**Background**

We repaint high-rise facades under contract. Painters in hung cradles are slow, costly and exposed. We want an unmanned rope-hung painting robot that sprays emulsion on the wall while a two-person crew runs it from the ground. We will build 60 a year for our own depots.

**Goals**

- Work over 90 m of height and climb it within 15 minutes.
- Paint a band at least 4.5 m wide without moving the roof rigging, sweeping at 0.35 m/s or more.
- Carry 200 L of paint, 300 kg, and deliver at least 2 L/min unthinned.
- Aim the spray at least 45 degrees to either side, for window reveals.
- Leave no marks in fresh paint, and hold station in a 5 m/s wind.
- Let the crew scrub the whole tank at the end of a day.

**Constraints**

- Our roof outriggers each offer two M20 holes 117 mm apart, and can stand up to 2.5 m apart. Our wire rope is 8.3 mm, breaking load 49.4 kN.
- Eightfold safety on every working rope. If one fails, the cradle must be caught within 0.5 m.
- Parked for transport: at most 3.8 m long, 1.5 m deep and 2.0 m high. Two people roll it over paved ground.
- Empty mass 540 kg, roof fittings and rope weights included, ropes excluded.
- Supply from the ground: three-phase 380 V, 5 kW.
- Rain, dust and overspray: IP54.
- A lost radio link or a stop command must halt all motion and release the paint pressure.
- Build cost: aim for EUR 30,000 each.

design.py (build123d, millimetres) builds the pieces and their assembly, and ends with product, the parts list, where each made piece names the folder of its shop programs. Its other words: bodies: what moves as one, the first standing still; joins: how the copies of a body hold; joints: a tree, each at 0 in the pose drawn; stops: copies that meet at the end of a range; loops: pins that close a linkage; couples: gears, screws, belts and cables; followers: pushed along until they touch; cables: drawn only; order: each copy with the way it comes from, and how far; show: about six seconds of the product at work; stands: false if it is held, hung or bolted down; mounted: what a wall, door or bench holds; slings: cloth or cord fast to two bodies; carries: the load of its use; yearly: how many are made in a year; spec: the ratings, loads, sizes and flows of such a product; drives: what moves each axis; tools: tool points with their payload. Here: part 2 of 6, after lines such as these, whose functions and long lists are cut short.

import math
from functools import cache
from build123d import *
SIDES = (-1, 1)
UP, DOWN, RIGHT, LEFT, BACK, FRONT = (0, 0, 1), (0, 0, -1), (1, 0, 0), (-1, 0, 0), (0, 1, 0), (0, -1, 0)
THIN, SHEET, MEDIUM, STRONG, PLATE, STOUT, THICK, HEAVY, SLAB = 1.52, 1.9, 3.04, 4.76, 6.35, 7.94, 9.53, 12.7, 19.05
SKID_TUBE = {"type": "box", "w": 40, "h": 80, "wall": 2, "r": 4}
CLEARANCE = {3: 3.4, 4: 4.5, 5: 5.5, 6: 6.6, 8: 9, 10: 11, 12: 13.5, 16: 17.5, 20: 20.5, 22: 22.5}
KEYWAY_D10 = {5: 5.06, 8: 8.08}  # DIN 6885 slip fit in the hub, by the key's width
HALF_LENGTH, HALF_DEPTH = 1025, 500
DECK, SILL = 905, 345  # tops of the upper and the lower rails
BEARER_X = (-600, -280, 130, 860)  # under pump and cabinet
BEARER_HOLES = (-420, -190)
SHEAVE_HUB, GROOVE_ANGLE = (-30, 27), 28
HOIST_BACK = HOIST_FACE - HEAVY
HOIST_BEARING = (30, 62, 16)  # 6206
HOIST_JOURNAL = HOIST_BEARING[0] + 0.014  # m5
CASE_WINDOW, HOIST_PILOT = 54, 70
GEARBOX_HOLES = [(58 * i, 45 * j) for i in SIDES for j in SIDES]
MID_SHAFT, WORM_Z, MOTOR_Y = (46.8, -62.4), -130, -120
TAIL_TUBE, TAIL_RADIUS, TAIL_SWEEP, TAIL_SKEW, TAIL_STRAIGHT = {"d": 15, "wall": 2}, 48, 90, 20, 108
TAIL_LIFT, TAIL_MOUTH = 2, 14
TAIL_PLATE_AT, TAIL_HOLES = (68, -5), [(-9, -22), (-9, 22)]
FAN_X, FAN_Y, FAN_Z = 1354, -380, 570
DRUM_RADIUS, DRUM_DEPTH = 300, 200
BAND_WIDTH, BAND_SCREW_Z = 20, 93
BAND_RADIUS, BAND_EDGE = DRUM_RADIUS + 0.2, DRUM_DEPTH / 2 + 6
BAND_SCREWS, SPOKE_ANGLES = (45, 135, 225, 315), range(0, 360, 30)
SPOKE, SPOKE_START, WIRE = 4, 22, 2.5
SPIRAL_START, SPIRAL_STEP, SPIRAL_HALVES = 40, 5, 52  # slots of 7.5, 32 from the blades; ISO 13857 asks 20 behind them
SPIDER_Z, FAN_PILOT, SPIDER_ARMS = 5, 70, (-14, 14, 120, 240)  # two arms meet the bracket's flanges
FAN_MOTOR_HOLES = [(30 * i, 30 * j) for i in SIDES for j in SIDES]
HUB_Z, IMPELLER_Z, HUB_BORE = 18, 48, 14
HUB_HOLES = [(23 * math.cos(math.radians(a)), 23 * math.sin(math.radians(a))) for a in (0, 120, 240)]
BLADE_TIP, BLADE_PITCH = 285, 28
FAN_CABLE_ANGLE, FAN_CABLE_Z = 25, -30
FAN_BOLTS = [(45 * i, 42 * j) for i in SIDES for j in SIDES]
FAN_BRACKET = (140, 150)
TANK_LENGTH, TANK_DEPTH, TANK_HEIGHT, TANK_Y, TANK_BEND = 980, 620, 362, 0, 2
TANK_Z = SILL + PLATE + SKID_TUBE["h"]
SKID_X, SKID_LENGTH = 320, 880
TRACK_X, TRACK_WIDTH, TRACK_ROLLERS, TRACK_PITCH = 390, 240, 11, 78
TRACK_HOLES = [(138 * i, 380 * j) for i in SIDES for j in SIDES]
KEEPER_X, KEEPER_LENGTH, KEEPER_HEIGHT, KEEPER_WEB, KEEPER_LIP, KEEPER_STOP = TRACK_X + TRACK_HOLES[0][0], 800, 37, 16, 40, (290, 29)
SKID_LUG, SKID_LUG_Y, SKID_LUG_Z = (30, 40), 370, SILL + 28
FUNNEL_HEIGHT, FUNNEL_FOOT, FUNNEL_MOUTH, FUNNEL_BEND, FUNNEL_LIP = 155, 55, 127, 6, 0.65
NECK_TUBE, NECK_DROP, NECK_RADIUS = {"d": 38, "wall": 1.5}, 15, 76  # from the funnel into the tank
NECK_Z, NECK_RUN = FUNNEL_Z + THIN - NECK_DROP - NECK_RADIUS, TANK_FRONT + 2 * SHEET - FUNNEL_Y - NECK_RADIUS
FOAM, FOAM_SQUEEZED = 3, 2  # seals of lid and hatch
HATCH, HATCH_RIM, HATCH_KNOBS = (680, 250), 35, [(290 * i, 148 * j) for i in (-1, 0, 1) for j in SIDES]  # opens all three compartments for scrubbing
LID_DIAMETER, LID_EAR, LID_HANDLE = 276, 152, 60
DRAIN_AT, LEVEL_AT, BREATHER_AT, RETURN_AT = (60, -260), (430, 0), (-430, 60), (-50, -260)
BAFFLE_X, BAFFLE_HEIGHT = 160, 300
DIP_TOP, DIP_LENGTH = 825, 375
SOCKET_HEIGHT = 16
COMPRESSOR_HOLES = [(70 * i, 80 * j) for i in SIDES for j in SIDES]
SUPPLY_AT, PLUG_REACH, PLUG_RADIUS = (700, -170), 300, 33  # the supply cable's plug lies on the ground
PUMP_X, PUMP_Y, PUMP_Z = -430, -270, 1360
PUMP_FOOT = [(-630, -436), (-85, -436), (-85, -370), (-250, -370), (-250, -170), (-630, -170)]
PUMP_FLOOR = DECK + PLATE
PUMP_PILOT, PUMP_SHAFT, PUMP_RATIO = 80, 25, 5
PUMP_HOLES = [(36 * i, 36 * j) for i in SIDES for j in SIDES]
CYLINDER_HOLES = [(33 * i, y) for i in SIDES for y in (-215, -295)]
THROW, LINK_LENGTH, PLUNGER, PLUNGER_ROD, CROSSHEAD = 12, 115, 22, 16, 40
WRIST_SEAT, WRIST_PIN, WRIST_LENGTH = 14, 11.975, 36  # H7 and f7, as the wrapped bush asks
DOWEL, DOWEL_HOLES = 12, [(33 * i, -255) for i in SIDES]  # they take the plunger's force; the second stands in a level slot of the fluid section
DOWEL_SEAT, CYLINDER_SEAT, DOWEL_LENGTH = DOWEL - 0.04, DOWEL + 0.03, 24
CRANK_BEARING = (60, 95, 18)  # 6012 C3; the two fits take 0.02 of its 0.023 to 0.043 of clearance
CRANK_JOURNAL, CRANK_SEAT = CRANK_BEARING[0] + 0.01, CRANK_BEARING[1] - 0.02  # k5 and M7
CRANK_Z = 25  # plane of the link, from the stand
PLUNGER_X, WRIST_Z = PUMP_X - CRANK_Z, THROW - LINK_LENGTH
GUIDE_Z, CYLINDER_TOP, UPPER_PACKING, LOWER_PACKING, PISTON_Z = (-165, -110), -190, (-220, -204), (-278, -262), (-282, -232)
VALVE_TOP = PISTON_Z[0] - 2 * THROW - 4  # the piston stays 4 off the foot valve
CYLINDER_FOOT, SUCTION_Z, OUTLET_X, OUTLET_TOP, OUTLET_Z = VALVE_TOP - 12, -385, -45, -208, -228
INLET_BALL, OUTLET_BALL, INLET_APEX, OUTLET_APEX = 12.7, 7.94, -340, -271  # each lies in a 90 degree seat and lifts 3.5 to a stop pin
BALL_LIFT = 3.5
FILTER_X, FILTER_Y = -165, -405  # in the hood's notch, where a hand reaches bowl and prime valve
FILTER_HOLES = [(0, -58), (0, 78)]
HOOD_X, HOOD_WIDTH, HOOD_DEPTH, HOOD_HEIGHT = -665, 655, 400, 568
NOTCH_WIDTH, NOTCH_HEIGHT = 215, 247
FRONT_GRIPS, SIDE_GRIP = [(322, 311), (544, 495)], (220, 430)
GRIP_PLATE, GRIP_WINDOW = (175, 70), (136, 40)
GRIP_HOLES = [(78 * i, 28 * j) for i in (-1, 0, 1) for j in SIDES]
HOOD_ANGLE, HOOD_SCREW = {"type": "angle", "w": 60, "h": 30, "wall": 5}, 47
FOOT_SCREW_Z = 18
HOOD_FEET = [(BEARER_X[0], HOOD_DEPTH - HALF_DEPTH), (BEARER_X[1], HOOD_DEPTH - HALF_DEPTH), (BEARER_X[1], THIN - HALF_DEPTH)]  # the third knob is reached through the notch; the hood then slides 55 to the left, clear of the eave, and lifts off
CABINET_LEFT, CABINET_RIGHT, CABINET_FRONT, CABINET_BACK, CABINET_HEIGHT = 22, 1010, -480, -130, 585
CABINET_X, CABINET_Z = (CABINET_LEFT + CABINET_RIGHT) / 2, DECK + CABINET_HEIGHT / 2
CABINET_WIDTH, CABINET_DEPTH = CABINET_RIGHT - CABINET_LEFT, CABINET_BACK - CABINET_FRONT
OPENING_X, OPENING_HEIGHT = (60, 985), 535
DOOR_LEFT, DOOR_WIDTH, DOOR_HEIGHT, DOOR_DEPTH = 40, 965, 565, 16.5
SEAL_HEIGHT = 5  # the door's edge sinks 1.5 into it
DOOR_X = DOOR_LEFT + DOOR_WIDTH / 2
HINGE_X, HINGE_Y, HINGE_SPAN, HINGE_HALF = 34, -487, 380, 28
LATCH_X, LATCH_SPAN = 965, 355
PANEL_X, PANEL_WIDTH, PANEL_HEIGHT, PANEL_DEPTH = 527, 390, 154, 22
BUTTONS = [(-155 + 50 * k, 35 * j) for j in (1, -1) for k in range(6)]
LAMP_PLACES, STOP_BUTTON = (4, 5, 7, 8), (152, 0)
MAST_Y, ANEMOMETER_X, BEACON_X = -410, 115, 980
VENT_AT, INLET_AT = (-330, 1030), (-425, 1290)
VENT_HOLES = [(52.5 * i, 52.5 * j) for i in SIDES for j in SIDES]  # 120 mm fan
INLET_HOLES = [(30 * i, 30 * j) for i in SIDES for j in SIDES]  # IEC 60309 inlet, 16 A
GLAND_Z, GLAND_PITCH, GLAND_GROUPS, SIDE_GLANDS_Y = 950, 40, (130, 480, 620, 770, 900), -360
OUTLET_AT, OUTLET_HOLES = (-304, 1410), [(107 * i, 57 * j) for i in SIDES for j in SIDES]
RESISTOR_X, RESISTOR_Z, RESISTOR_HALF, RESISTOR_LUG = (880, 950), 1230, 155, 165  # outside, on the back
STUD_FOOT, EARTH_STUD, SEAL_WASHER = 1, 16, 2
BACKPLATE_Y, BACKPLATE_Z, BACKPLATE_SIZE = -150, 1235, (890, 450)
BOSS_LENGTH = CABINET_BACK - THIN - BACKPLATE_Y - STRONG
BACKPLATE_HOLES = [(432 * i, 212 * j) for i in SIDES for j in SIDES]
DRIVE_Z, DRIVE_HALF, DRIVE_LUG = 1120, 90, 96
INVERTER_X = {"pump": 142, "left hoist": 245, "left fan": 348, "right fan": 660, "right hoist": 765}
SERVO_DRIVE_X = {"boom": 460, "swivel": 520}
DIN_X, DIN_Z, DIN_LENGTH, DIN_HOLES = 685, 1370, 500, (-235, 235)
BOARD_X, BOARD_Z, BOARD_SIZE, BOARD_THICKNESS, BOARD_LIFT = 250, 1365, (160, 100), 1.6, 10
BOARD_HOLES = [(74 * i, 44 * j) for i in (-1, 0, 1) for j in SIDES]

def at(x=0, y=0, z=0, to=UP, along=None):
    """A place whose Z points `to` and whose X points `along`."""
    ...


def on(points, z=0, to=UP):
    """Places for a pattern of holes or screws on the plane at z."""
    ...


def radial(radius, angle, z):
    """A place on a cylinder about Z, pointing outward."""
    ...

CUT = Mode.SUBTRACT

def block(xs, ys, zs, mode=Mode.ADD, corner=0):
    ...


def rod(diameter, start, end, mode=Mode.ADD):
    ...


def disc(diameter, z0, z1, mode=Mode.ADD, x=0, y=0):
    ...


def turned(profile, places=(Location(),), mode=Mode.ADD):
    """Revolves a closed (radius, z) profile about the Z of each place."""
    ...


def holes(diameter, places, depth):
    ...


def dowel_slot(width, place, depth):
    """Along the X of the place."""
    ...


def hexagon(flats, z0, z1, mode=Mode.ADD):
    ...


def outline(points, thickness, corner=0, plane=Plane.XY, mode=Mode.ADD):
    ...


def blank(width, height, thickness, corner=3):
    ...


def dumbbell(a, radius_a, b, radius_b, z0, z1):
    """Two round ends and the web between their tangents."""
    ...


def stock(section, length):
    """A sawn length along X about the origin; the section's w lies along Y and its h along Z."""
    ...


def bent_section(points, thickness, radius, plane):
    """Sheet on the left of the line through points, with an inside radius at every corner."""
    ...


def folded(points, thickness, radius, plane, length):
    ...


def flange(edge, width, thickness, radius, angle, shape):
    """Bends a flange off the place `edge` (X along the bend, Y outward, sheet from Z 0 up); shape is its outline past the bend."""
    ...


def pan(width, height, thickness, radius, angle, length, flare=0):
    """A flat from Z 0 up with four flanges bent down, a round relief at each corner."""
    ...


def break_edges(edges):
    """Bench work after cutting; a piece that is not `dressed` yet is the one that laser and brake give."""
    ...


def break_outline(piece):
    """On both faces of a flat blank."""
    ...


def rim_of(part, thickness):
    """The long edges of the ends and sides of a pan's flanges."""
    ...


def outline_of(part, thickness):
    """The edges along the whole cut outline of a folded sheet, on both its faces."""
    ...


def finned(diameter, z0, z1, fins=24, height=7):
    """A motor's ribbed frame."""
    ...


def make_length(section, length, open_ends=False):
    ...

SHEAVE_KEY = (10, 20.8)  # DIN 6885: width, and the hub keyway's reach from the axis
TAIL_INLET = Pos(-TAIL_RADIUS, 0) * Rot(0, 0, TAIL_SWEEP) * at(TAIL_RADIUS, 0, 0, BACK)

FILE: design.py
def make_tail_tube():
    """The straight hangs down from the origin; the bend turns toward -X."""
    with BuildPart() as piece:
        with BuildLine() as path:
            Line((0, -TAIL_STRAIGHT), (0, 0))
            CenterArc((-TAIL_RADIUS, 0), TAIL_RADIUS, 0, TAIL_SWEEP)
        with BuildSketch(Plane.XZ.offset(TAIL_STRAIGHT)):
            Circle(TAIL_TUBE["d"] / 2)
            Circle(TAIL_TUBE["d"] / 2 - TAIL_TUBE["wall"], mode=CUT)
        sweep(path=path.line)
        bore, flare = TAIL_TUBE["d"] / 2 - TAIL_TUBE["wall"], TAIL_MOUTH / 2
        turned([(0, 0), (flare, 0), (bore - 1, bore - 1 - flare), (0, bore - 1 - flare)], [TAIL_INLET], CUT)
    return piece.part


def make_tail_plate():
    with BuildPart() as piece:
        blank(38, 70, MEDIUM)
        holes(CLEARANCE[6], on(TAIL_HOLES, MEDIUM), MEDIUM)
    return piece.part


def make_hoist_gearbox():
    with BuildPart() as piece:
        block((-86, 86), (MOTOR_Y, 80), (-172, HOIST_BACK), corner=22)
        for k in range(9):
            block((-70, 70), (-100 + 19 * k, -94 + 19 * k), (-186, -172))
        disc(HOIST_PILOT - 0.04, HOIST_BACK, HOIST_BACK + 4)
        turned([(0, -40), (20.05, -40), (20.05, -64), (67, -64), (67, -88), (15.05, -88), (15.05, -106), (0, -106)], mode=CUT)
        turned([(0, -62), (14, -62), (14, -90), (10.05, -90), (10.05, -118), (35, -118), (35, -142), (10.05, -142), (10.05, -161), (0, -161)], [at(*MID_SHAFT)], CUT)
        turned([(0, 0), (9.55, 0), (9.55, 22), (14, 22), (14, 92), (0, 92)], [at(0, MOTOR_Y, WORM_Z, BACK)], CUT)
        holes(10, on(GEARBOX_HOLES, HOIST_BACK), 19)
    return piece.part


def make_hoist_shaft():
    """The gearbox's output: spur wheel, sheave seat with its key, and the journal for the outer bearing."""
    back, front = SHEAVE_HUB
    end = front + HOIST_BEARING[2]
    with BuildPart() as piece:
        turned([(0, -105), (15, -105), (15, -86), (65, -86), (65, -66), (20, -66), (20, back), (17.49, back), (17.49, front - 1), (16.5, front - 0.2), (HOIST_JOURNAL / 2, front - 0.2), (HOIST_JOURNAL / 2, end - 1), (14, end), (0, end)])
        block((15, SHEAVE_KEY[1] - 0.3), (0.02 - SHEAVE_KEY[0] / 2, SHEAVE_KEY[0] / 2 - 0.02), (back + 2, front - 3))
    return piece.part


def make_worm_wheel():
    with BuildPart() as piece:
        turned([(0, -63), (12.5, -63), (12.5, -89), (10, -89), (10, -120), (33.5, -120), (33.5, -140), (10, -140), (10, -160), (0, -160)])
    return piece.part


def make_hoist_stator():
    """IEC 80 frame."""
    with BuildPart() as piece:
        disc(160, -12, 0)
        finned(138, -185, -12)
        disc(146, -200, -185)
        block((-38, 38), (60, 116), (-130, -40), corner=6)
        turned([(0, 0), (9.55, 0), (9.55, -35), (38, -35), (38, -165), (9.55, -165), (9.55, -200), (0, -200)], mode=CUT)
    return piece.part


def make_hoist_rotor():
    """Worm, squirrel cage and brake disc on one shaft."""
    with BuildPart() as piece:
        turned([(0, 90), (12.5, 90), (12.5, 24), (9.5, 24), (9.5, -40), (37.5, -40), (37.5, -160), (9.5, -160), (9.5, -206), (54, -206), (54, -214), (7, -214), (7, -285), (0, -285)])
    return piece.part


def make_hoist_brake():
    with BuildPart() as piece:
        turned([(56, -200), (72, -200), (72, -252), (60, -265), (7.5, -265), (7.5, -214.5), (56, -214.5)])
        rod(10, (0, 60, -235), (0, 135, -235))  # hand release
        rod(20, (0, 125, -235), (0, 150, -235))
    return piece.part


def make_hoist_encoder():
    with BuildPart() as piece:
        turned([(7.5, -265), (29, -265), (29, -293), (26, -296), (0, -296), (0, -287), (7.5, -287)])
    return piece.part


# ---------------------------------------------------------------- fans
SEAM_ANGLE = 90


def hoop(inside, thickness, z0, z1):
    """A rolled strip; its butt seam is welded and dressed."""
    turned([(inside, z0), (inside + thickness, z0), (inside + thickness, z1), (inside, z1)], [Rot(0, 0, SEAM_ANGLE)])


def make_fan_drum():
    with BuildPart() as piece:
        hoop(DRUM_RADIUS - THIN, THIN, -DRUM_DEPTH / 2, DRUM_DEPTH / 2)
        break_edges(piece.edges().filter_by(GeomType.CIRCLE))
        holes(3.3, [radial(DRUM_RADIUS, a, s * BAND_SCREW_Z) for a in BAND_SCREWS for s in SIDES], 3)
        holes(14, [radial(DRUM_RADIUS, s * FAN_CABLE_ANGLE, FAN_CABLE_Z) for s in SIDES], 3)
    return piece.part


def make_guard_band():
    with BuildPart() as piece:
        hoop(BAND_RADIUS, MEDIUM, BAND_EDGE - BAND_WIDTH, BAND_EDGE)
        break_edges(piece.edges().filter_by(GeomType.CIRCLE))
        holes(4.5, [radial(BAND_RADIUS + MEDIUM, a, BAND_SCREW_Z) for a in BAND_SCREWS], 4)
    return piece.part


SPOKE_ROD, SPOKE_LENGTH = {"type": "round", "d": SPOKE}, BAND_RADIUS - SPOKE_START
SPIRAL_RADII = [SPIRAL_START + k * SPIRAL_STEP for k in range(SPIRAL_HALVES)]


def make_guard_spoke():
    return make_length(SPOKE_ROD, SPOKE_LENGTH)


def make_guard_spiral():
    """One wire in half turns of growing radius."""
    with BuildPart() as piece:
        with BuildLine() as path:
            for k, radius in enumerate(SPIRAL_RADII):
                CenterArc(((k % 2 - 0.5) * SPIRAL_STEP, 0), radius, 180 * (k % 2), 180)
        with BuildSketch(Plane.XZ):
            with Locations((SPIRAL_START - SPIRAL_STEP / 2, 0)):
                Circle(WIRE / 2)
        sweep(path=path.line)
    return piece.part


def make_guard_boss():
    with BuildPart() as piece:
        disc(68, 0, THIN)
        disc(14, 0, THIN, CUT)
    return piece.part


def make_fan_spider():
    with BuildPart() as piece:
        with BuildSketch():
            Circle(60)
            with Locations(*[Rot(0, 0, a) * Pos(DRUM_RADIUS / 2, 0) for a in SPIDER_ARMS]):
                Rectangle(DRUM_RADIUS, 24)
            Circle(DRUM_RADIUS - THIN - 0.2, mode=Mode.INTERSECT)
        extrude(amount=STRONG)
        holes(FAN_PILOT + 0.4, [at(z=STRONG)], STRONG)
        holes(CLEARANCE[6], on(FAN_MOTOR_HOLES, STRONG), STRONG)
    return piece.part


def make_fan_bracket():
    width, half = FAN_BRACKET[0], FAN_BRACKET[1] / 2
    reach = FAN_X - HALF_LENGTH - PLATE - math.sqrt(DRUM_RADIUS**2 - (half - STRONG) ** 2) - 0.05
    with BuildPart() as piece:
        folded([(-half, reach), (-half, 0), (half, 0), (half, reach)], STRONG, 6, Plane.YZ.offset(-width / 2), width)
        holes(CLEARANCE[8], on(FAN_BOLTS, STRONG), STRONG)
    return piece.part


def make_fan_stator():
    """IEC 71 B14 face."""
    with BuildPart() as piece:
        disc(108, -12, 0)
        finned(104, -80, -12, fins=18)
        turned([(0, -80), (56, -80), (56, -88), (44, -96), (0, -96)])
        disc(FAN_PILOT, 0, 2.5)
        turned([(0, 3), (7.55, 3), (7.55, -16), (30, -16), (30, -74), (7.55, -74), (7.55, -89), (0, -89)], mode=CUT)
        holes(6, on(FAN_MOTOR_HOLES), 11)
    return piece.part


def make_fan_rotor():
    shoulder, end = HUB_Z - SPIDER_Z, HUB_Z - SPIDER_Z + 30
    with BuildPart() as piece:
        turned([(0, -88), (7.5, -88), (7.5, -72), (29.5, -72), (29.5, -18), (7.5, -18), (7.5, shoulder), (6.99, shoulder), (6.99, end - 0.5), (6.5, end), (0, end)])
        block((-8, -6), (-8, 8), (shoulder, end), CUT)  # flat for the set screw
    return piece.part


HUB_SCREW_Z = HUB_Z + 11


def make_fan_hub():
    bore, top = HUB_BORE / 2, IMPELLER_Z + 4
    with BuildPart() as piece:
        turned([(bore + 0.3, HUB_Z), (15.5, HUB_Z), (16, HUB_Z + 0.5), (16, IMPELLER_Z - 8), (31.5, IMPELLER_Z - 8), (32, IMPELLER_Z - 7.5), (32, IMPELLER_Z - 0.5), (31.5, IMPELLER_Z),
                (12.5, IMPELLER_Z), (12.5, top - 0.5), (12, top), (bore + 0.3, top), (bore, top - 0.3), (bore, HUB_Z + 0.3)])
        holes(5, on(HUB_HOLES, IMPELLER_Z), 8)
        holes(5, [radial(16, 180, HUB_SCREW_Z)], 12)
    return piece.part


def make_impeller(dressed=True):
    """Each blade has one flap bent up and one down, so its mass lies in the plane of the root. Turning clockwise, it blows toward +Z."""
    root, arm = 95, 28
    middle, half = (root + BLADE_TIP) / 2, (BLADE_TIP - root) / 2
    with BuildPart() as piece:
        with BuildSketch():
            Circle(48)
            with PolarLocations(0, 3):
                Polygon((0, 8 - arm), (root, 8 - arm), (root, -arm), (BLADE_TIP, -arm), (BLADE_TIP, arm), (root, arm), (root, arm - 8), (0, arm - 8), align=None)
        extrude(amount=MEDIUM)
        for turn in (0, 120, 240):
            for s in SIDES:
                flap = [(s * x, y) for x, y in ((half, 22), (half - 25, 48), (40 - half, 48), (-half, 22))][::s]
                flange(Rot(0, 0, turn) * Pos(middle, s * arm) * Rot(0, 0, 90 - 90 * s), 2 * half, MEDIUM, 4, s * BLADE_PITCH, flap)
        if dressed:
            break_edges(outline_of(piece.part, MEDIUM))
        holes(25.3, [at(z=MEDIUM)], MEDIUM)
        holes(CLEARANCE[5], on(HUB_HOLES, MEDIUM), MEDIUM)
    return piece.part


# ---------------------------------------------------------------- tank
def make_tank_shell():
    half, length = TANK_DEPTH / 2, TANK_LENGTH - 2 * SHEET
    with BuildPart() as piece:
        folded([(-half, TANK_HEIGHT), (-half, 0), (half, 0), (half, TANK_HEIGHT)], SHEET, TANK_BEND, Plane.YZ.offset(-length / 2), length)
        holes(NECK_TUBE["d"] + 0.2, [at(0, -half, NECK_Z - TANK_Z, FRONT)], SHEET)
        holes(21, [at(DRAIN_AT[0], DRAIN_AT[1] - TANK_Y, SHEET)], SHEET)
    return piece.part


def make_tank_end():
    with BuildPart() as piece:
        with BuildSketch() as face:
            Rectangle(TANK_DEPTH, TANK_HEIGHT, align=(Align.CENTER, Align.MIN))
            fillet(face.vertices().group_by(Axis.Y)[0], TANK_BEND + SHEET)
        extrude(amount=SHEET)
    return piece.part


def make_tank_baffle():
    """Ties floor to walls and damps the slosh; paint passes the clipped corners, air the top."""
    half = TANK_DEPTH / 2 - SHEET - 0.1
    with BuildPart() as piece:
        outline([(70 - half, 0), (half - 70, 0), (half, 70), (half, BAFFLE_HEIGHT), (-half, BAFFLE_HEIGHT), (-half, 70)], SHEET)
    return piece.part


DIP_TUBE, RETURN_TUBE, RETURN_LENGTH = {"type": "tube", "d": 25, "wall": 1.5}, {"type": "tube", "d": 12, "wall": 1.5}, 80


def make_tank_top():
    with BuildPart() as piece:
        blank(TANK_LENGTH, TANK_DEPTH, SHEET, corner=1)
        block(*[(-size / 2, size / 2) for size in HATCH], (0, SHEET), CUT, 20)
        for diameter, (x, y) in ((DIP_TUBE["d"] + 0.2, (PLUNGER_X, PUMP_Y)), (RETURN_TUBE["d"] + 0.2, RETURN_AT), (21, LEVEL_AT), (21, BREATHER_AT)):
            holes(diameter, [at(x, y - TANK_Y, SHEET)], SHEET)
    return piece.part


def hatch_border(inside, outside, thickness):
    """A band round the hatch's opening, between two distances from its edge."""
    blank(*[size + 2 * outside for size in HATCH], thickness, corner=20 + min(outside, 12))
    block(*[(-size / 2 - inside, size / 2 + inside) for size in HATCH], (0, thickness), CUT, 20 + inside)


def make_hatch_frame():
    with BuildPart() as piece:
        hatch_border(0, HATCH_RIM, PLATE)
        holes(6, on(HATCH_KNOBS, PLATE), PLATE)
    return piece.part


def make_hatch_seal():
    with BuildPart() as piece:
        hatch_border(2, 12, FOAM)
    return piece.part


def make_hatch_cover():
    with BuildPart() as piece:
        blank(*[size + 2 * HATCH_RIM for size in HATCH], MEDIUM, corner=32)
        holes(CLEARANCE[6], on(HATCH_KNOBS, MEDIUM), MEDIUM)
    return piece.part


def make_suction_strainer():
    seat = DIP_TUBE["d"] / 2 + 0.03
    with BuildPart() as piece:
        turned([(0, -14), (27, -14), (27, 2), (16, 4), (16, 16), (seat, 16), (seat, 0), (25, 0), (25, -12), (0, -12)])
        holes(10, [radial(27, angle, -6) for angle in range(0, 360, 36)], 4)
    return piece.part


def make_dip_tube():
    return make_length(DIP_TUBE, DIP_LENGTH)


def make_return_tube():
    return make_length(RETURN_TUBE, RETURN_LENGTH)


def make_tank_socket():
    with BuildPart() as piece:
        turned([(10, 0), (18, 0), (18, SOCKET_HEIGHT - 1), (17, SOCKET_HEIGHT), (10, SOCKET_HEIGHT)])
    return piece.part


def make_skid():
    return make_length(SKID_TUBE, SKID_LENGTH, open_ends=True)


def make_skid_tab():
    with BuildPart() as piece:
        block((-25, 25), (-15, 58), (0, PLATE), corner=5)
        holes(CLEARANCE[8], [at(z=PLATE)], PLATE)
    return piece.part


def make_skid_lug():
    with BuildPart() as piece:
        blank(*SKID_LUG, THICK, corner=2)
    return piece.part


def make_tank_keeper():
    """X along the track; the lip reaches toward the skid, at +Y."""
    with BuildPart() as piece:
        folded([(-16, 0), (KEEPER_WEB, 0), (KEEPER_WEB, KEEPER_HEIGHT), (KEEPER_LIP, KEEPER_HEIGHT)], STRONG, 4.8, Plane.YZ.offset(-KEEPER_LENGTH / 2), KEEPER_LENGTH)
        holes(CLEARANCE[6], on([(y, 0) for _, y in TRACK_HOLES[:2]], STRONG), STRONG)
        holes(CLEARANCE[6], on([(s * KEEPER_STOP[0], KEEPER_STOP[1]) for s in SIDES], KEEPER_HEIGHT + STRONG), STRONG)
    return piece.part


def make_funnel():
    with BuildPart() as piece:
        revolve(bent_section([(NECK_TUBE["d"] / 2 + 0.1, 0), (FUNNEL_FOOT, 0), (FUNNEL_MOUTH, FUNNEL_HEIGHT)], THIN, FUNNEL_BEND, Plane.XZ), Axis.Z)
    return piece.part


def make_filler_neck():
    """Down from the funnel's floor along -Y, then toward +X."""
    with BuildPart() as piece:
        with BuildLine() as path:
            Line((0, 0), (0, -NECK_DROP))
            bend = CenterArc((NECK_RADIUS, -NECK_DROP), NECK_RADIUS, 180, 90)
            Line(bend @ 1, bend @ 1 + (NECK_RUN, 0))
        with BuildSketch(Plane.XZ):
            Circle(NECK_TUBE["d"] / 2)
            Circle(NECK_TUBE["d"] / 2 - NECK_TUBE["wall"], mode=CUT)
        sweep(path=path.line)
    return piece.part


def eared_disc(thickness):
    for s in SIDES:
        dumbbell((0, 0), 90, (s * LID_EAR, 0), 16, 0, thickness)
    disc(LID_DIAMETER, 0, thickness)


def make_funnel_ring(dressed=True):
    with BuildPart() as piece:
        eared_disc(PLATE)
        disc(2 * FUNNEL_MOUTH - 12, 0, PLATE, CUT)
        if dressed:
            break_outline(piece)
        holes(6, on([(s * LID_EAR, 0) for s in SIDES], PLATE), PLATE)
    return piece.part


def make_funnel_lid(dressed=True):
    with BuildPart() as piece:
        eared_disc(MEDIUM)
        if dressed:
            break_outline(piece)
        holes(CLEARANCE[6], on([(s * LID_EAR, 0) for s in SIDES], MEDIUM), MEDIUM)
        holes(CLEARANCE[5], on([(s * LID_HANDLE, 0) for s in SIDES], MEDIUM), MEDIUM)
    return piece.part


def make_lid_handle():
    with BuildPart() as piece:
        outline([(-72, 0), (72, 0), (68, 36), (-68, 36)], 20, 4, Plane.XZ.offset(-10))
        block((-48, 48), (-10, 10), (0, 23), CUT)
        holes(5, on([(s * LID_HANDLE, 0) for s in SIDES], 0, DOWN), 12)
    return piece.part


def make_star_knob():
    with BuildPart() as piece:
        turned([(0, -10), (3, -10), (3, 0), (7, 0), (7, 9), (16, 11), (16, 19), (13, 21), (0, 21)])
        holes(10, [Rot(0, 0, a) * at(18, 0, 21) for a in range(0, 360, 72)], 12)
    return piece.part


def make_tank_handle():
    with BuildPart() as piece:
        blank(84, 36, 2, corner=5)
        for s in SIDES:
            rod(12, (s * 16, 8, 6), (s * 40, 8, 6))
            rod(6, (s * 34, 8, 6), (s * 34, -26, 8))
        rod(8, (-39, -26, 8), (39, -26, 8))
    return piece.part


def make_drain_valve():
    with BuildPart() as piece:
        turned([(6, -12), (10, -12), (10, 0), (15, 0), (15, 44), (11, 44), (11, 58), (6, 58)])
        rod(16, (0, 12, 22), (0, 21, 22))
        rod(8.1, (0, 9, 22), (0, 21, 22), CUT)
        rod(11.1, (0, 9.95, 22), (0, 13.05, 22), CUT)
    return piece.part


def make_drain_lever():
    with BuildPart() as piece:
        rod(8, (0, 10, 22), (0, 27, 22))
        rod(11, (0, 10, 22), (0, 13, 22))  # blow-out collar
        outline([(-10, 13), (100, 13), (100, 31), (-10, 31)], 5, 6, Plane.XZ.offset(-27))
    return piece.part


def make_level_sensor():
    with BuildPart() as piece:
        turned([(0, -14), (10, -14), (10, 0), (15, 0), (15, 20), (8, 24), (8, 30), (0, 30)])
    return piece.part


def make_breather():
    """Lets the air above the paint out while filling, and in while spraying."""
    with BuildPart() as piece:
        turned([(6, -14), (10, -14), (10, 0), (15, 0), (15, 20), (12, 24), (0, 24), (0, 18), (6, 18)])
        rod(8, (-15, 0, 13), (15, 0, 13), CUT)
    return piece.part


def make_hose_clamp(tube):
    """Half on the spigot, half on the hose."""
    with BuildPart() as piece:
        disc(tube["d"] + 7, -15, 15)
        disc(tube["d"] + 0.06, -15, 15, CUT)
    return piece.part


def make_roller_track():
    half, length = TRACK_WIDTH / 2 - 1, 410
    with BuildPart() as piece:
        for s in SIDES:
            block(sorted((s * half, s * (half - 3))), (-length, length), (-32, 3))
            block(sorted((s * half, s * (half + 30))), (-length, length), (0, 3))
        for k in range(TRACK_ROLLERS):
            y, z = (k - (TRACK_ROLLERS - 1) / 2) * TRACK_PITCH, PLATE - 19
            rod(38, (5 - half, y, z), (half - 5, y, z))
            rod(10, (-half, y, z), (half, y, z))
        holes(CLEARANCE[6], on(TRACK_HOLES, 3), 3)
    return piece.part


def make_compressor():
    with BuildPart() as piece:
        block((-85, 85), (-92, 92), (0, 6), corner=8)
        block((-84, 84), (-58, 58), (6, 205), corner=8)
        for k in range(9):
            block((-92, 92), (-66, 66), (40 + 18 * k, 46 + 18 * k), corner=10)
        block((-45, 15), (50, 108), (90, 155), corner=5)
        holes(CLEARANCE[6], on(COMPRESSOR_HOLES, 6), 6)
    return piece.part


def make_air_receiver():
    with BuildPart() as piece:
        turned([(0, -85), (30, -80), (48, -62), (48, 62), (30, 80), (8, 84), (8, 104), (0, 104)], [at(0, -10, 335, RIGHT)])
        for s in SIDES:
            block((s * 45 - 10, s * 45 + 10), (-30, 10), (205, 295))
        block((-60, 20), (-50, -10), (370, 395), corner=4)  # pressure switch
        rod(14, (0, -10, 372), (0, -130, 372))
        block((-25, 135), (-140, -126), (365, 379))
        block((110, 150), (-155, -110), (340, 400), corner=5)  # solenoid valve for the guns
    return piece.part


# ---------------------------------------------------------------- pump
def make_pump_foot():
    with BuildPart() as piece:
        outline([(x - PUMP_X, y - PUMP_Y) for x, y in PUMP_FOOT], PLATE, corner=8)
        block((-CRANK_Z - 22, -8), (-22, 22), (0, PLATE), CUT, 12)
        holes(CLEARANCE[8], on([(x - PUMP_X, y - PUMP_Y) for x in BEARER_X[:2] for y in BEARER_HOLES], PLATE), PLATE)
        holes(6, on([(FILTER_X - PUMP_X - y, FILTER_Y - PUMP_Y + x) for x, y in FILTER_HOLES], PLATE), PLATE)
    return piece.part


def make_pump_stand():
    foot = PUMP_FLOOR - PUMP_Z
    with BuildPart() as piece:
        outline([(-90, foot), (90, foot), (66, 66), (-66, 66)], HEAVY, corner=3)
        for diameter, spots in ((PUMP_PILOT, [(0, 0)]), (CLEARANCE[8], PUMP_HOLES), (10, CYLINDER_HOLES), (DOWEL_SEAT, DOWEL_HOLES)):
            holes(diameter, on(spots, HEAVY), HEAVY)
    return piece.part


def make_pump_gusset():
    with BuildPart() as piece:
        outline([(10, 0), (125, 0), (125, 15), (15, 280), (0, 280), (0, 10)], PLATE)
    return piece.part


def make_pump_gearbox():
    with BuildPart() as piece:
        block((-58, 58), (-58, 58), (-20, 0), corner=14)
        disc(112, -90, -20)
        disc(PUMP_PILOT - 0.04, 0, 4)
        turned([(0, 4), (16.05, 4), (16.05, -38), (41, -38), (41, -90), (0, -90)], mode=CUT)
        holes(8, on(PUMP_HOLES), 16)
    return piece.part


PUMP_KEY = (8, 15.8)  # DIN 6885
PUMP_KEYWAY = (KEYWAY_D10[PUMP_KEY[0]], PUMP_KEY[1])
ECCENTRIC_Z = (CRANK_Z - CRANK_BEARING[2] / 2 - 4, CRANK_Z + CRANK_BEARING[2] / 2)


def make_pump_shaft():
    shoulder, end = ECCENTRIC_Z[0] + HEAVY, ECCENTRIC_Z[1] + HEAVY - 0.5
    with BuildPart() as piece:
        turned([(0, -44), (12.5, -44), (12.5, -62), (40, -62), (40, -39), (16, -39), (16, shoulder), (12.49, shoulder), (12.49, end - 0.5), (12, end), (0, end)])
        block((0.02 - PUMP_KEY[0] / 2, PUMP_KEY[0] / 2 - 0.02), (10, PUMP_KEY[1] - 0.3), (shoulder + 1, end - 1))
        holes(8, [at(z=end)], 20)
    return piece.part


def make_pump_stator():
    with BuildPart() as piece:
        disc(160, -102, -90)
        finned(146, -270, -102)
        turned([(0, -270), (80, -270), (80, -318), (66, -330), (0, -330)])
        block((-120, -60), (-45, 45), (-245, -155), corner=6)
        turned([(0, -90), (12.05, -90), (12.05, -120), (42, -120), (42, -255), (12.05, -255), (12.05, -291), (0, -291)], mode=CUT)
    return piece.part


def make_pump_rotor():
    with BuildPart() as piece:
        turned([(0, -45), (12, -45), (12, -124), (41.5, -124), (41.5, -251), (12, -251), (12, -290), (0, -290)])
    return piece.part


def make_eccentric():
    """About its journal; the shaft's bore lies THROW toward -X."""
    journal, (back, front) = CRANK_JOURNAL / 2, ECCENTRIC_Z
    with BuildPart() as piece:
        turned([(0, back), (34.5, back), (35, back + 0.5), (35, back + 4), (journal, back + 4), (journal, front - 0.8), (journal - 0.8, front), (0, front)])
        disc(PUMP_SHAFT, back, front, CUT, -THROW)
        block((-THROW, PUMP_KEYWAY[1] - THROW), (-PUMP_KEYWAY[0] / 2, PUMP_KEYWAY[0] / 2), (back, front), CUT)
    return piece.part


def make_pump_link():
    with BuildPart() as piece:
        dumbbell((0, 0), 24, (0, -LINK_LENGTH), 15, 0, SLAB)
        disc(CRANK_BEARING[1] + 25, 0, SLAB)
        disc(CRANK_SEAT, 0, SLAB, CUT)
        disc(WRIST_SEAT, 0, SLAB, CUT, 0, -LINK_LENGTH)
    return piece.part


def make_pump_cylinder():
    """Z up, from the crank's axis. Two cheeks carry the crosshead's guide over the packing nut."""
    room = PLUNGER / 2 + 1
    with BuildPart() as piece:
        block((-CRANK_Z, CRANK_Z), (-45, 45), (CYLINDER_FOOT, GUIDE_Z[1]), corner=3)
        block((-CRANK_Z, CRANK_Z), (-30, 30), (CYLINDER_TOP, GUIDE_Z[0]), CUT)
        block((OUTLET_X - 15, -CRANK_Z), (-16, 16), (OUTLET_Z - 14, OUTLET_TOP), corner=3)
        disc(CROSSHEAD + 4, *GUIDE_Z, CUT)
        turned([(0, CYLINDER_TOP), (14, CYLINDER_TOP), (14, UPPER_PACKING[0]), (room, UPPER_PACKING[0]), (room, LOWER_PACKING[1]), (16, LOWER_PACKING[1]), (16, LOWER_PACKING[0]),
                (room, LOWER_PACKING[0]), (room, VALVE_TOP), (18, VALVE_TOP), (18, CYLINDER_FOOT), (0, CYLINDER_FOOT)], mode=CUT)
        rod(6, (OUTLET_X, 0, OUTLET_Z), (0, 0, OUTLET_Z), CUT)
        disc(8, OUTLET_Z - 5, OUTLET_TOP, CUT, OUTLET_X)
        holes(CLEARANCE[10], [at(-CRANK_Z, y, z, LEFT) for y, z in CYLINDER_HOLES], 2 * CRANK_Z)
        holes(CYLINDER_SEAT, [at(-CRANK_Z, *DOWEL_HOLES[0], LEFT)], 2 * CRANK_Z)
        dowel_slot(CYLINDER_SEAT, at(-CRANK_Z, *DOWEL_HOLES[1], LEFT), 2 * CRANK_Z)
    return piece.part


def make_liner(runs_on, outside, heights, play=-0.04):
    with BuildPart() as piece:
        disc(outside, *heights)
        disc(runs_on + play, *heights, CUT)
    return piece.part


def make_packing_nut():
    with BuildPart() as piece:
        hexagon(32, CYLINDER_TOP + 2, CYLINDER_TOP + 12)
        disc(28, UPPER_PACKING[1], CYLINDER_TOP + 2)
        disc(PLUNGER_ROD + 0.2, UPPER_PACKING[1], CYLINDER_TOP + 12, CUT)
    return piece.part


def seated(ball, apex):
    """The height of a ball's centre in its seat."""
    return apex + ball / math.sqrt(2)


def stop_pin(ball, apex, reach):
    """Keeps the lifted ball clear of the passage above it."""
    z = seated(ball, apex) + ball / 2 + BALL_LIFT + 1.25
    rod(2.5, (0, -reach, z), (0, reach, z))


def make_foot_valve():
    with BuildPart() as piece:
        disc(36, CYLINDER_FOOT, VALVE_TOP)
        disc(46, CYLINDER_FOOT - 18, CYLINDER_FOOT)
        hexagon(41, SUCTION_Z + 25, CYLINDER_FOOT - 18)
        disc(25, SUCTION_Z, SUCTION_Z + 25)
        turned([(0, VALVE_TOP), (10, VALVE_TOP), (10, INLET_APEX + 10), (4, INLET_APEX + 4), (4, INLET_APEX - 2), (9, INLET_APEX - 12), (9, SUCTION_Z), (0, SUCTION_Z)], mode=CUT)
        stop_pin(INLET_BALL, INLET_APEX, 12)
    return piece.part


def make_ball(diameter):
    with BuildPart() as piece:
        Sphere(diameter / 2)
    return piece.part


def make_plunger():
    """Crosshead, rod and hollow piston. Going down, paint passes the piston's ball and leaves by the rod's cross hole."""
    skirt, port = WRIST_Z - 36, PISTON_Z[1] + 6
    with BuildPart() as piece:
        disc(CROSSHEAD, skirt, WRIST_Z + 14)
        block((-SLAB / 2 - 0.5, SLAB / 2 + 0.5), (-CROSSHEAD / 2, CROSSHEAD / 2), (WRIST_Z - 17, WRIST_Z + 14), CUT)
        disc(PLUNGER_ROD, PISTON_Z[1], skirt)
        disc(PLUNGER, *PISTON_Z)
        rod(WRIST_PIN - 0.02, (-CROSSHEAD / 2, 0, WRIST_Z), (CROSSHEAD / 2, 0, WRIST_Z), CUT)
        turned([(0, PISTON_Z[0]), (2.6, PISTON_Z[0]), (2.6, OUTLET_APEX + 2.6), (6.5, OUTLET_APEX + 6.5), (6.5, OUTLET_APEX + 20), (3.5, OUTLET_APEX + 23), (3.5, port + 4), (0, port + 4)], mode=CUT)
        rod(6, (-PLUNGER / 2, 0, port), (PLUNGER / 2, 0, port), CUT)
        stop_pin(OUTLET_BALL, OUTLET_APEX, 8)
    return piece.part


def make_paint_filter():
    """Manifold with filter bowl, prime valve, dump valve and pressure sensor."""
    with BuildPart() as piece:
        block((-22, 22), (-70, 90), (0, 8), corner=6)
        block((-30, 30), (-45, 65), (8, 54), corner=4)
        turned([(0, 54), (25, 54), (25, 160), (18, 170), (8, 170), (8, 180), (0, 180)])
        disc(22, 54, 95, Mode.ADD, 0, 47)
        rod(26, (-30, -20, 32), (-52, -20, 32))
        block((-62, -50), (-26, -14), (24, 90))
        rod(32, (30, -20, 32), (80, -20, 32))
        holes(CLEARANCE[6], on(FILTER_HOLES, 8), 8)
    return piece.part


# ---------------------------------------------------------------- hood; its origin is the front left corner
FOOT_SCREWS = [at(x - HOOD_X, y + HALF_DEPTH - THIN, FOOT_SCREW_Z, FRONT) for x, y in HOOD_FEET]
GRIP_PLACES = [at(x, 0, z, FRONT) for x, z in FRONT_GRIPS] + [at(0, *SIDE_GRIP, LEFT)]

def make_hood_front(dressed=True):
    with BuildPart() as piece:
        folded([(0, HOOD_DEPTH - THIN), (0, 0), (HOOD_WIDTH, 0)], THIN, 2, Plane.XY, HOOD_HEIGHT)
        block((HOOD_WIDTH - NOTCH_WIDTH, HOOD_WIDTH), (0, 5), (0, NOTCH_HEIGHT), CUT)
        if dressed:  # the foot, the notch and the right corner; the other edges are welded
            skins = piece.faces().sort_by(SortBy.AREA)[-4:]
            break_edges([edge for edge in skins.edges() if edge.center().Z < NOTCH_HEIGHT + 1 or edge.center().X > HOOD_WIDTH - 1])
        holes(CLEARANCE[5], FOOT_SCREWS[2:], THIN)
        for place in GRIP_PLACES:
            with Locations(place):
                Box(*GRIP_WINDOW, 10, mode=CUT)
            holes(3.2, [place * p for p in on(GRIP_HOLES)], THIN)
    return piece.part


def make_hood_back():
    with BuildPart() as piece:
        folded([(HOOD_WIDTH, THIN), (HOOD_WIDTH, HOOD_DEPTH), (0, HOOD_DEPTH)], THIN, 2, Plane.XY, HOOD_HEIGHT)
        block((HOOD_WIDTH - 12, HOOD_WIDTH), (0, HOOD_DEPTH), (0, NOTCH_HEIGHT), CUT)
        block((BEARER_X[1] - HOOD_X + 35, HOOD_WIDTH - 50), (HOOD_DEPTH - 5, HOOD_DEPTH), (0, 75), CUT)  # for hose and cables
        holes(CLEARANCE[5], FOOT_SCREWS[:2], THIN)
    return piece.part


def make_hood_top():
    with BuildPart() as piece:
        block((0, HOOD_WIDTH), (0, HOOD_DEPTH), (0, THIN), corner=2)
        break_edges(piece.faces().sort_by(Axis.Z)[-1].edges())
    return piece.part


def make_hood_foot():
    with BuildPart() as piece:
        stock(HOOD_ANGLE, 40)
        holes(CLEARANCE[6], [at(0, HOOD_SCREW, HOOD_ANGLE["wall"])], HOOD_ANGLE["wall"])
        holes(5, [at(0, 0, FOOT_SCREW_Z, FRONT)], HOOD_ANGLE["wall"])
    return piece.part


def make_grip_bezel():
    with BuildPart() as piece:
        blank(*GRIP_PLATE, THIN)
        block(*[(-size / 2, size / 2) for size in GRIP_WINDOW], (0, THIN), CUT, 4)
        holes(3.2, on(GRIP_HOLES, THIN), THIN)
    return piece.part


def make_grip():
    with BuildPart() as piece:
        block(*[(-size / 2, size / 2) for size in GRIP_PLATE], (-9, 0), corner=3)
        block(*[(-size / 2 - 3, size / 2 + 3) for size in GRIP_WINDOW], (-26, -9), corner=6)
        block(*[(-size / 2, size / 2) for size in GRIP_WINDOW], (-23, 0), CUT, 4)
        holes(2.3, on(GRIP_HOLES), 9)
    return piece.part


# ---------------------------------------------------------------- cabinet
GLAND_ROW = [(k * GLAND_PITCH, 0) for k in (-1, 0, 1)]
SHELL_DEPTH = CABINET_DEPTH - THIN


def make_cabinet_shell():
    """Floor, back and top; the origin is the middle of the lower rear edge."""
    length = CABINET_WIDTH - 2 * THIN
    with BuildPart() as piece:
        folded([(-SHELL_DEPTH, 0), (0, 0), (0, CABINET_HEIGHT), (-SHELL_DEPTH, CABINET_HEIGHT)], THIN, 2, Plane.YZ.offset(-length / 2), length)
        holes(CLEARANCE[8], on([(x - CABINET_X, y - CABINET_BACK) for x in BEARER_X[2:] for y in BEARER_HOLES], THIN), THIN)
        holes(14, on([(x - CABINET_X, MAST_Y - CABINET_BACK) for x in (ANEMOMETER_X, BEACON_X)], CABINET_HEIGHT), THIN)
        holes(CLEARANCE[20], [at(group + x - CABINET_X, 0, GLAND_Z - DECK, BACK) for group in GLAND_GROUPS for x, _ in GLAND_ROW], THIN)
    return piece.part


def on_side(y, z, pattern=((0, 0),)):
    return on([(y + u - CABINET_BACK, z + v - DECK) for u, v in pattern], THIN)


def cabinet_side():
    with BuildSketch() as face:
        Rectangle(SHELL_DEPTH, CABINET_HEIGHT, align=(Align.MAX, Align.MIN))
        fillet(face.vertices().group_by(Axis.X)[-1], 2 + THIN)
    extrude(face.sketch, amount=THIN)


def make_left_side():
    with BuildPart() as piece:
        cabinet_side()
        with BuildSketch():
            with Locations((VENT_AT[0] - CABINET_BACK, VENT_AT[1] - DECK)):
                for radius in (54, 42, 30, 18):
                    Circle(radius + 4)
                    Circle(radius - 4, mode=CUT)
                Rectangle(130, 6, mode=CUT)
                Rectangle(6, 130, mode=CUT)
        extrude(amount=THIN, mode=CUT)
        holes(4.5, on_side(*VENT_AT, VENT_HOLES), THIN)
    return piece.part


def make_right_side():
    with BuildPart() as piece:
        cabinet_side()
        break_edges(piece.faces().sort_by(Axis.Z)[-1].edges())
        holes(44, on_side(*INLET_AT), THIN)
        holes(3.3, on_side(*INLET_AT, INLET_HOLES), THIN)
        holes(CLEARANCE[20], on_side(SIDE_GLANDS_Y, GLAND_Z, GLAND_ROW), THIN)
        holes(3.3, on_side(*OUTLET_AT, OUTLET_HOLES), THIN)
        with BuildSketch():
            with Locations((OUTLET_AT[0] - CABINET_BACK, OUTLET_AT[1] - DECK)):
                RectangleRounded(196, 100, 5)
        extrude(amount=THIN, mode=CUT)
    return piece.part


def make_exit_filter():
    """Louvres; the mat lies behind them."""
    with BuildPart() as piece:
        blank(230, 130, 6, corner=6)
        block((-102, 102), (-54, 54), (6, 16), corner=4)
        for k in range(-3, 4):
            block((-96, 96), (14 * k - 4, 14 * k + 4), (0, 16), CUT)
        holes(4.5, on(OUTLET_HOLES, 6), 6)
    return piece.part


def make_earth_stud():
    """M6, with a flange of 13."""
    with BuildPart() as piece:
        turned([(0, 0), (6.5, 0), (6.5, STUD_FOOT), (3, STUD_FOOT), (3, EARTH_STUD), (0, EARTH_STUD)])
    return piece.part


def make_braking_resistor():
    with BuildPart() as piece:
        block((-20, 20), (-RESISTOR_LUG - 8, RESISTOR_LUG + 8), (0, 2), corner=3)
        block((-30, 30), (-RESISTOR_HALF, RESISTOR_HALF), (0, 58), corner=3)
        for k in range(-6, 7):
            block((-22, 22), (22 * k - 4, 22 * k + 4), (55, 58), CUT)
        holes(CLEARANCE[6], on([(0, s * RESISTOR_LUG) for s in SIDES], 2), 2)
    return piece.part


OPENING = ([x - CABINET_X for x in OPENING_X], (-OPENING_HEIGHT / 2, OPENING_HEIGHT / 2))


def make_cabinet_face(dressed=True):
    with BuildPart() as piece:
        blank(CABINET_WIDTH, CABINET_HEIGHT, THIN, corner=1)
        block(*OPENING, (0, THIN), CUT, 8)
        if dressed:
            back, front = piece.faces().filter_by(Axis.Z).sort_by(Axis.Z)
            break_edges(front.edges() + back.inner_wires()[0].edges())
    return piece.part


def make_door_seal():
    with BuildPart() as piece:
        block((1 - DOOR_WIDTH / 2 - 2, DOOR_WIDTH / 2 + 1), (-DOOR_HEIGHT / 2 - 1, DOOR_HEIGHT / 2 + 1), (0, SEAL_HEIGHT), corner=2)
        block((6 - DOOR_WIDTH / 2, DOOR_WIDTH / 2 - 6), (6 - DOOR_HEIGHT / 2, DOOR_HEIGHT / 2 - 6), (0, SEAL_HEIGHT), CUT, 2)
    return piece.part


def make_gland_strip():
    with BuildPart() as piece:
        blank(3 * GLAND_PITCH + 6, 44, STRONG, corner=5)
        holes(20, on(GLAND_ROW, STRONG), STRONG)
    return piece.part


def make_gland(size, bore):
    with BuildPart() as piece:
        turned([(0, -8), (size / 2, -8), (size / 2, 20), (size / 2 - 2, 25), (0, 25)])
        hexagon(size + 4, 0, 4)
        hexagon(size + 4, 9, 20)
        disc(bore, -8, 25, CUT)
    return piece.part


def make_support_gland():
    """Its wire mesh carries the 100 m of trailing cable, 350 N."""
    with BuildPart() as piece:
        add(make_gland(25, 16.2))
        turned([(8.1, 25), (10.5, 25), (9.1, 190), (8.1, 190)])
    return piece.part


def make_grommet():
    with BuildPart() as piece:
        turned([(4.1, 2), (9, 2), (9, 0), (7, 0), (7, -THIN), (8, -THIN), (7, -THIN - 2.5), (4.1, -THIN - 2.5)])
    return piece.part


def make_cabinet_boss():
    """Stands the backplate off the back wall inside, and the braking resistors outside."""
    with BuildPart() as piece:
        turned([(3, 0), (12, 0), (12, BOSS_LENGTH - 0.5), (11.5, BOSS_LENGTH), (3, BOSS_LENGTH)])
    return piece.part


def on_backplate(x, z, pattern=((0, 0),)):
    return [(x + u - DOOR_X, z + v - BACKPLATE_Z) for u, v in pattern]


DRIVE_HOLES = [spot for x in (*INVERTER_X.values(), *SERVO_DRIVE_X.values()) for spot in on_backplate(x, DRIVE_Z, [(0, -DRIVE_LUG), (0, DRIVE_LUG)])]
DIN_SPOTS = on_backplate(DIN_X, DIN_Z, [(x, 0) for x in DIN_HOLES])
BOARD_SPOTS = on_backplate(BOARD_X, BOARD_Z, BOARD_HOLES)


def make_backplate():
    with BuildPart() as piece:
        blank(*BACKPLATE_SIZE, STRONG, corner=6)
        for diameter, spots in ((CLEARANCE[6], BACKPLATE_HOLES), (4, DRIVE_HOLES + DIN_SPOTS), (3, BOARD_SPOTS)):
            holes(diameter, on(spots, STRONG), STRONG)
    return piece.part


def make_drive_unit(width, depth):
    """Inverter or servo drive, with a lug above and below."""
    half = width / 2
    with BuildPart() as piece:
        block((-half, half), (-DRIVE_LUG - 7, DRIVE_LUG + 7), (0, 3), corner=3)
        block((-half, half), (-DRIVE_HALF, DRIVE_HALF), (3, depth), corner=3)
        block((8 - half, half - 8), (25, 75), (depth, depth + 4), corner=3)  # keypad
        block((6 - half, half - 6), (-82, -45), (depth - 12, depth), CUT)  # terminals
        for k in range(4):
            for s in SIDES:
                block(sorted((s * half, s * (half - 4))), (-DRIVE_HALF, DRIVE_HALF), (10 + 10 * k, 15 + 10 * k), CUT)
        holes(CLEARANCE[4], on([(0, -DRIVE_LUG), (0, DRIVE_LUG)], 3), 3)
    return piece.part


def make_din_rail():
    """EN 60715, 35 x 7.5."""
    half = [(12.5, 1), (12.5, 7.5), (17.5, 7.5), (17.5, 6.5), (13.5, 6.5), (13.5, 0)]
    with BuildPart() as piece:
        outline(half + [(-y, z) for y, z in half[::-1]], DIN_LENGTH, plane=Plane.YZ.offset(-DIN_LENGTH / 2))
        holes(CLEARANCE[4], on([(x, 0) for x in DIN_HOLES], 1), 1)
    return piece.part


def make_din_unit(width, depth):
    """Switchgear that clips on the 35 mm rail."""
    with BuildPart() as piece:
        block((-width / 2, width / 2), (-42, 42), (4, depth - 18))
        block((-width / 2, width / 2), (-22.5, 22.5), (depth - 18, depth))
        block((-width / 2, width / 2), (-17, 17), (4, 7.5), CUT)
        block((-width / 2, width / 2), (-17.5, 17.5), (6.5, 7.5), CUT)
        poles = max(round(width / 18), 1)
        holes(7, on([((k + 0.5) * width / poles - width / 2, 33 * s) for k in range(poles) for s in SIDES], depth - 18), 6)
    return piece.part


def make_control_board():
    with BuildPart() as piece:
        blank(*BOARD_SIZE, BOARD_THICKNESS, corner=0)
        holes(3.2, on(BOARD_HOLES, BOARD_THICKNESS), BOARD_THICKNESS)
    return piece.part


def make_board_pillar():
    with BuildPart() as piece:
        hexagon(5.5, 0, BOARD_LIFT)
        disc(3, -5, 0)
        holes(3, [at(z=BOARD_LIFT)], 7)
    return piece.part


def make_cabinet_fan():
    with BuildPart() as piece:
        blank(120, 120, 25, corner=6)
        turned([(24, 0), (57, 0), (57, 25), (24, 25)], mode=CUT)
        block((-59, 59), (-3, 3), (0, 4))
        block((-3, 3), (-59, 59), (0, 4))
        holes(3.4, on(VENT_HOLES, 25), 25)
    return piece.part


INLET_REACH = 65


def make_power_inlet():
    with BuildPart() as piece:
        blank(76, 76, 6, corner=6)
        disc(42, -20, 0)
        block((-21, 21), (-22, 24), (6, 55), corner=8)
        rod(48, (0, 30, INLET_REACH), (0, -40, INLET_REACH))
        holes(40, [at(0, -40, INLET_REACH, FRONT)], 16)
        holes(4.5, on(INLET_HOLES, 6), 6)
    return piece.part


def make_power_connector():
    with BuildPart() as piece:
        turned([(0, -14), (20, -14), (20, 0), (33, 0), (33, 22), (27, 28), (25, 80), (16, 92), (14, 108), (0, 108)])
    return piece.part


def make_supply_plug():
    """Z runs from the cable's end to the pins."""
    with BuildPart() as piece:
        turned([(0, 0), (14, 0), (16, 16), (25, 28), (27, 80), (PLUG_RADIUS, 86), (PLUG_RADIUS, 96), (28, 96), (28, 133), (25.5, 133), (25.5, 97), (0, 97)])
        for angle in range(-90, 270, 72):
            disc(7 if angle == -90 else 5, 97, 131, x=13.25 * math.cos(math.radians(angle)), y=13.25 * math.sin(math.radians(angle)))
    return piece.part


LATCH_SPOTS = [(LATCH_X - DOOR_X, s * LATCH_SPAN / 2) for s in SIDES]
DOOR_BEND = 2


def make_door(dressed=True):
    setback = DOOR_BEND + THIN
    with BuildPart() as piece:
        pan(DOOR_WIDTH - 2 * setback, DOOR_HEIGHT - 2 * setback, THIN, DOOR_BEND, 90, DOOR_DEPTH - setback)
        if dressed:
            break_edges(rim_of(piece.part, THIN))
        with Locations((PANEL_X - DOOR_X, 0)):
            Box(PANEL_WIDTH - 4, PANEL_HEIGHT - 4, 10, mode=CUT)
        if dressed:
            break_edges([edge for face in piece.faces().sort_by(SortBy.AREA)[-2:] for edge in face.inner_wires()[0].edges()])
        holes(CLEARANCE[22], on(LATCH_SPOTS, THIN), THIN)
    return piece.part


def make_button_panel():
    setback = DOOR_BEND + THIN
    with BuildPart() as piece:
        pan(PANEL_WIDTH - 2 * setback, PANEL_HEIGHT - 2 * setback, THIN, DOOR_BEND, 90, PANEL_DEPTH - DOOR_BEND)
        holes(CLEARANCE[22], on([*BUTTONS, STOP_BUTTON], THIN), THIN)  # IEC 60947-5-1, 22 mm
    return piece.part


def make_button():
    with BuildPart() as piece:
        turned([(0, -14), (11, -14), (11, 0), (15, 0), (15, 7), (13, 10), (11, 10), (11, 8), (0, 8)])
    return piece.part


def make_lamp():
    with BuildPart() as piece:
        turned([(0, -14), (11, -14), (11, 0), (15, 0), (15, 6), (12, 12), (7, 15), (0, 16)])
    return piece.part


def make_stop_button():
    with BuildPart() as piece:
        turned([(0, -14), (11, -14), (11, 0), (32, 0), (32, 2), (14, 2), (14, 20), (25, 20), (25, 28), (18, 35), (0, 38)])
    return piece.part


def make_contact_block():
    with BuildPart() as piece:
        block((-15, 15), (-21, 21), (-40, 0), corner=3)
        holes(22, [at()], 14)
    return piece.part


def make_fixed_hinge():
    with BuildPart() as piece:
        disc(10, -HINGE_HALF, 0)
        block((-2, 2), (0, CABINET_FRONT - HINGE_Y), (-HINGE_HALF, 0))
        disc(6, -HINGE_HALF, 0, CUT)
    return piece.part


def make_door_hinge():
    with BuildPart() as piece:
        disc(10, 0.05, HINGE_HALF)
        block((0, DOOR_LEFT - HINGE_X), (-2, 2), (0.05, HINGE_HALF))
        disc(6.1, 0, HINGE_HALF, CUT)
    return piece.part


def make_hinge_pin():
    with BuildPart() as piece:
        turned([(0, -HINGE_HALF), (2.5, -HINGE_HALF), (3, 1 - HINGE_HALF), (3, HINGE_HALF + 0.1), (5, HINGE_HALF + 0.1), (3.5, HINGE_HALF + 3), (0, HINGE_HALF + 4)])
    return piece.part


CAM_Z = -(HALF_DEPTH + CABINET_FRONT + THIN + 0.05)


def make_latch_housing():
    with BuildPart() as piece:
        block((-14, 14), (-58, 58), (0, 5), corner=7)
        disc(22, -16, 0)
        disc(12.1, -16, 5, CUT)
    return piece.part


def make_latch_handle():
    with BuildPart() as piece:
        block((-9, 9), (-50, 50), (5.05, 12), corner=6)
        disc(12, CAM_Z, 6)
        block((-3.5, 3.5), (-3.5, 3.5), (CAM_Z - MEDIUM + 0.2, CAM_Z))
        holes(5, [at(z=CAM_Z - MEDIUM + 0.2, to=DOWN)], 12)
    return piece.part
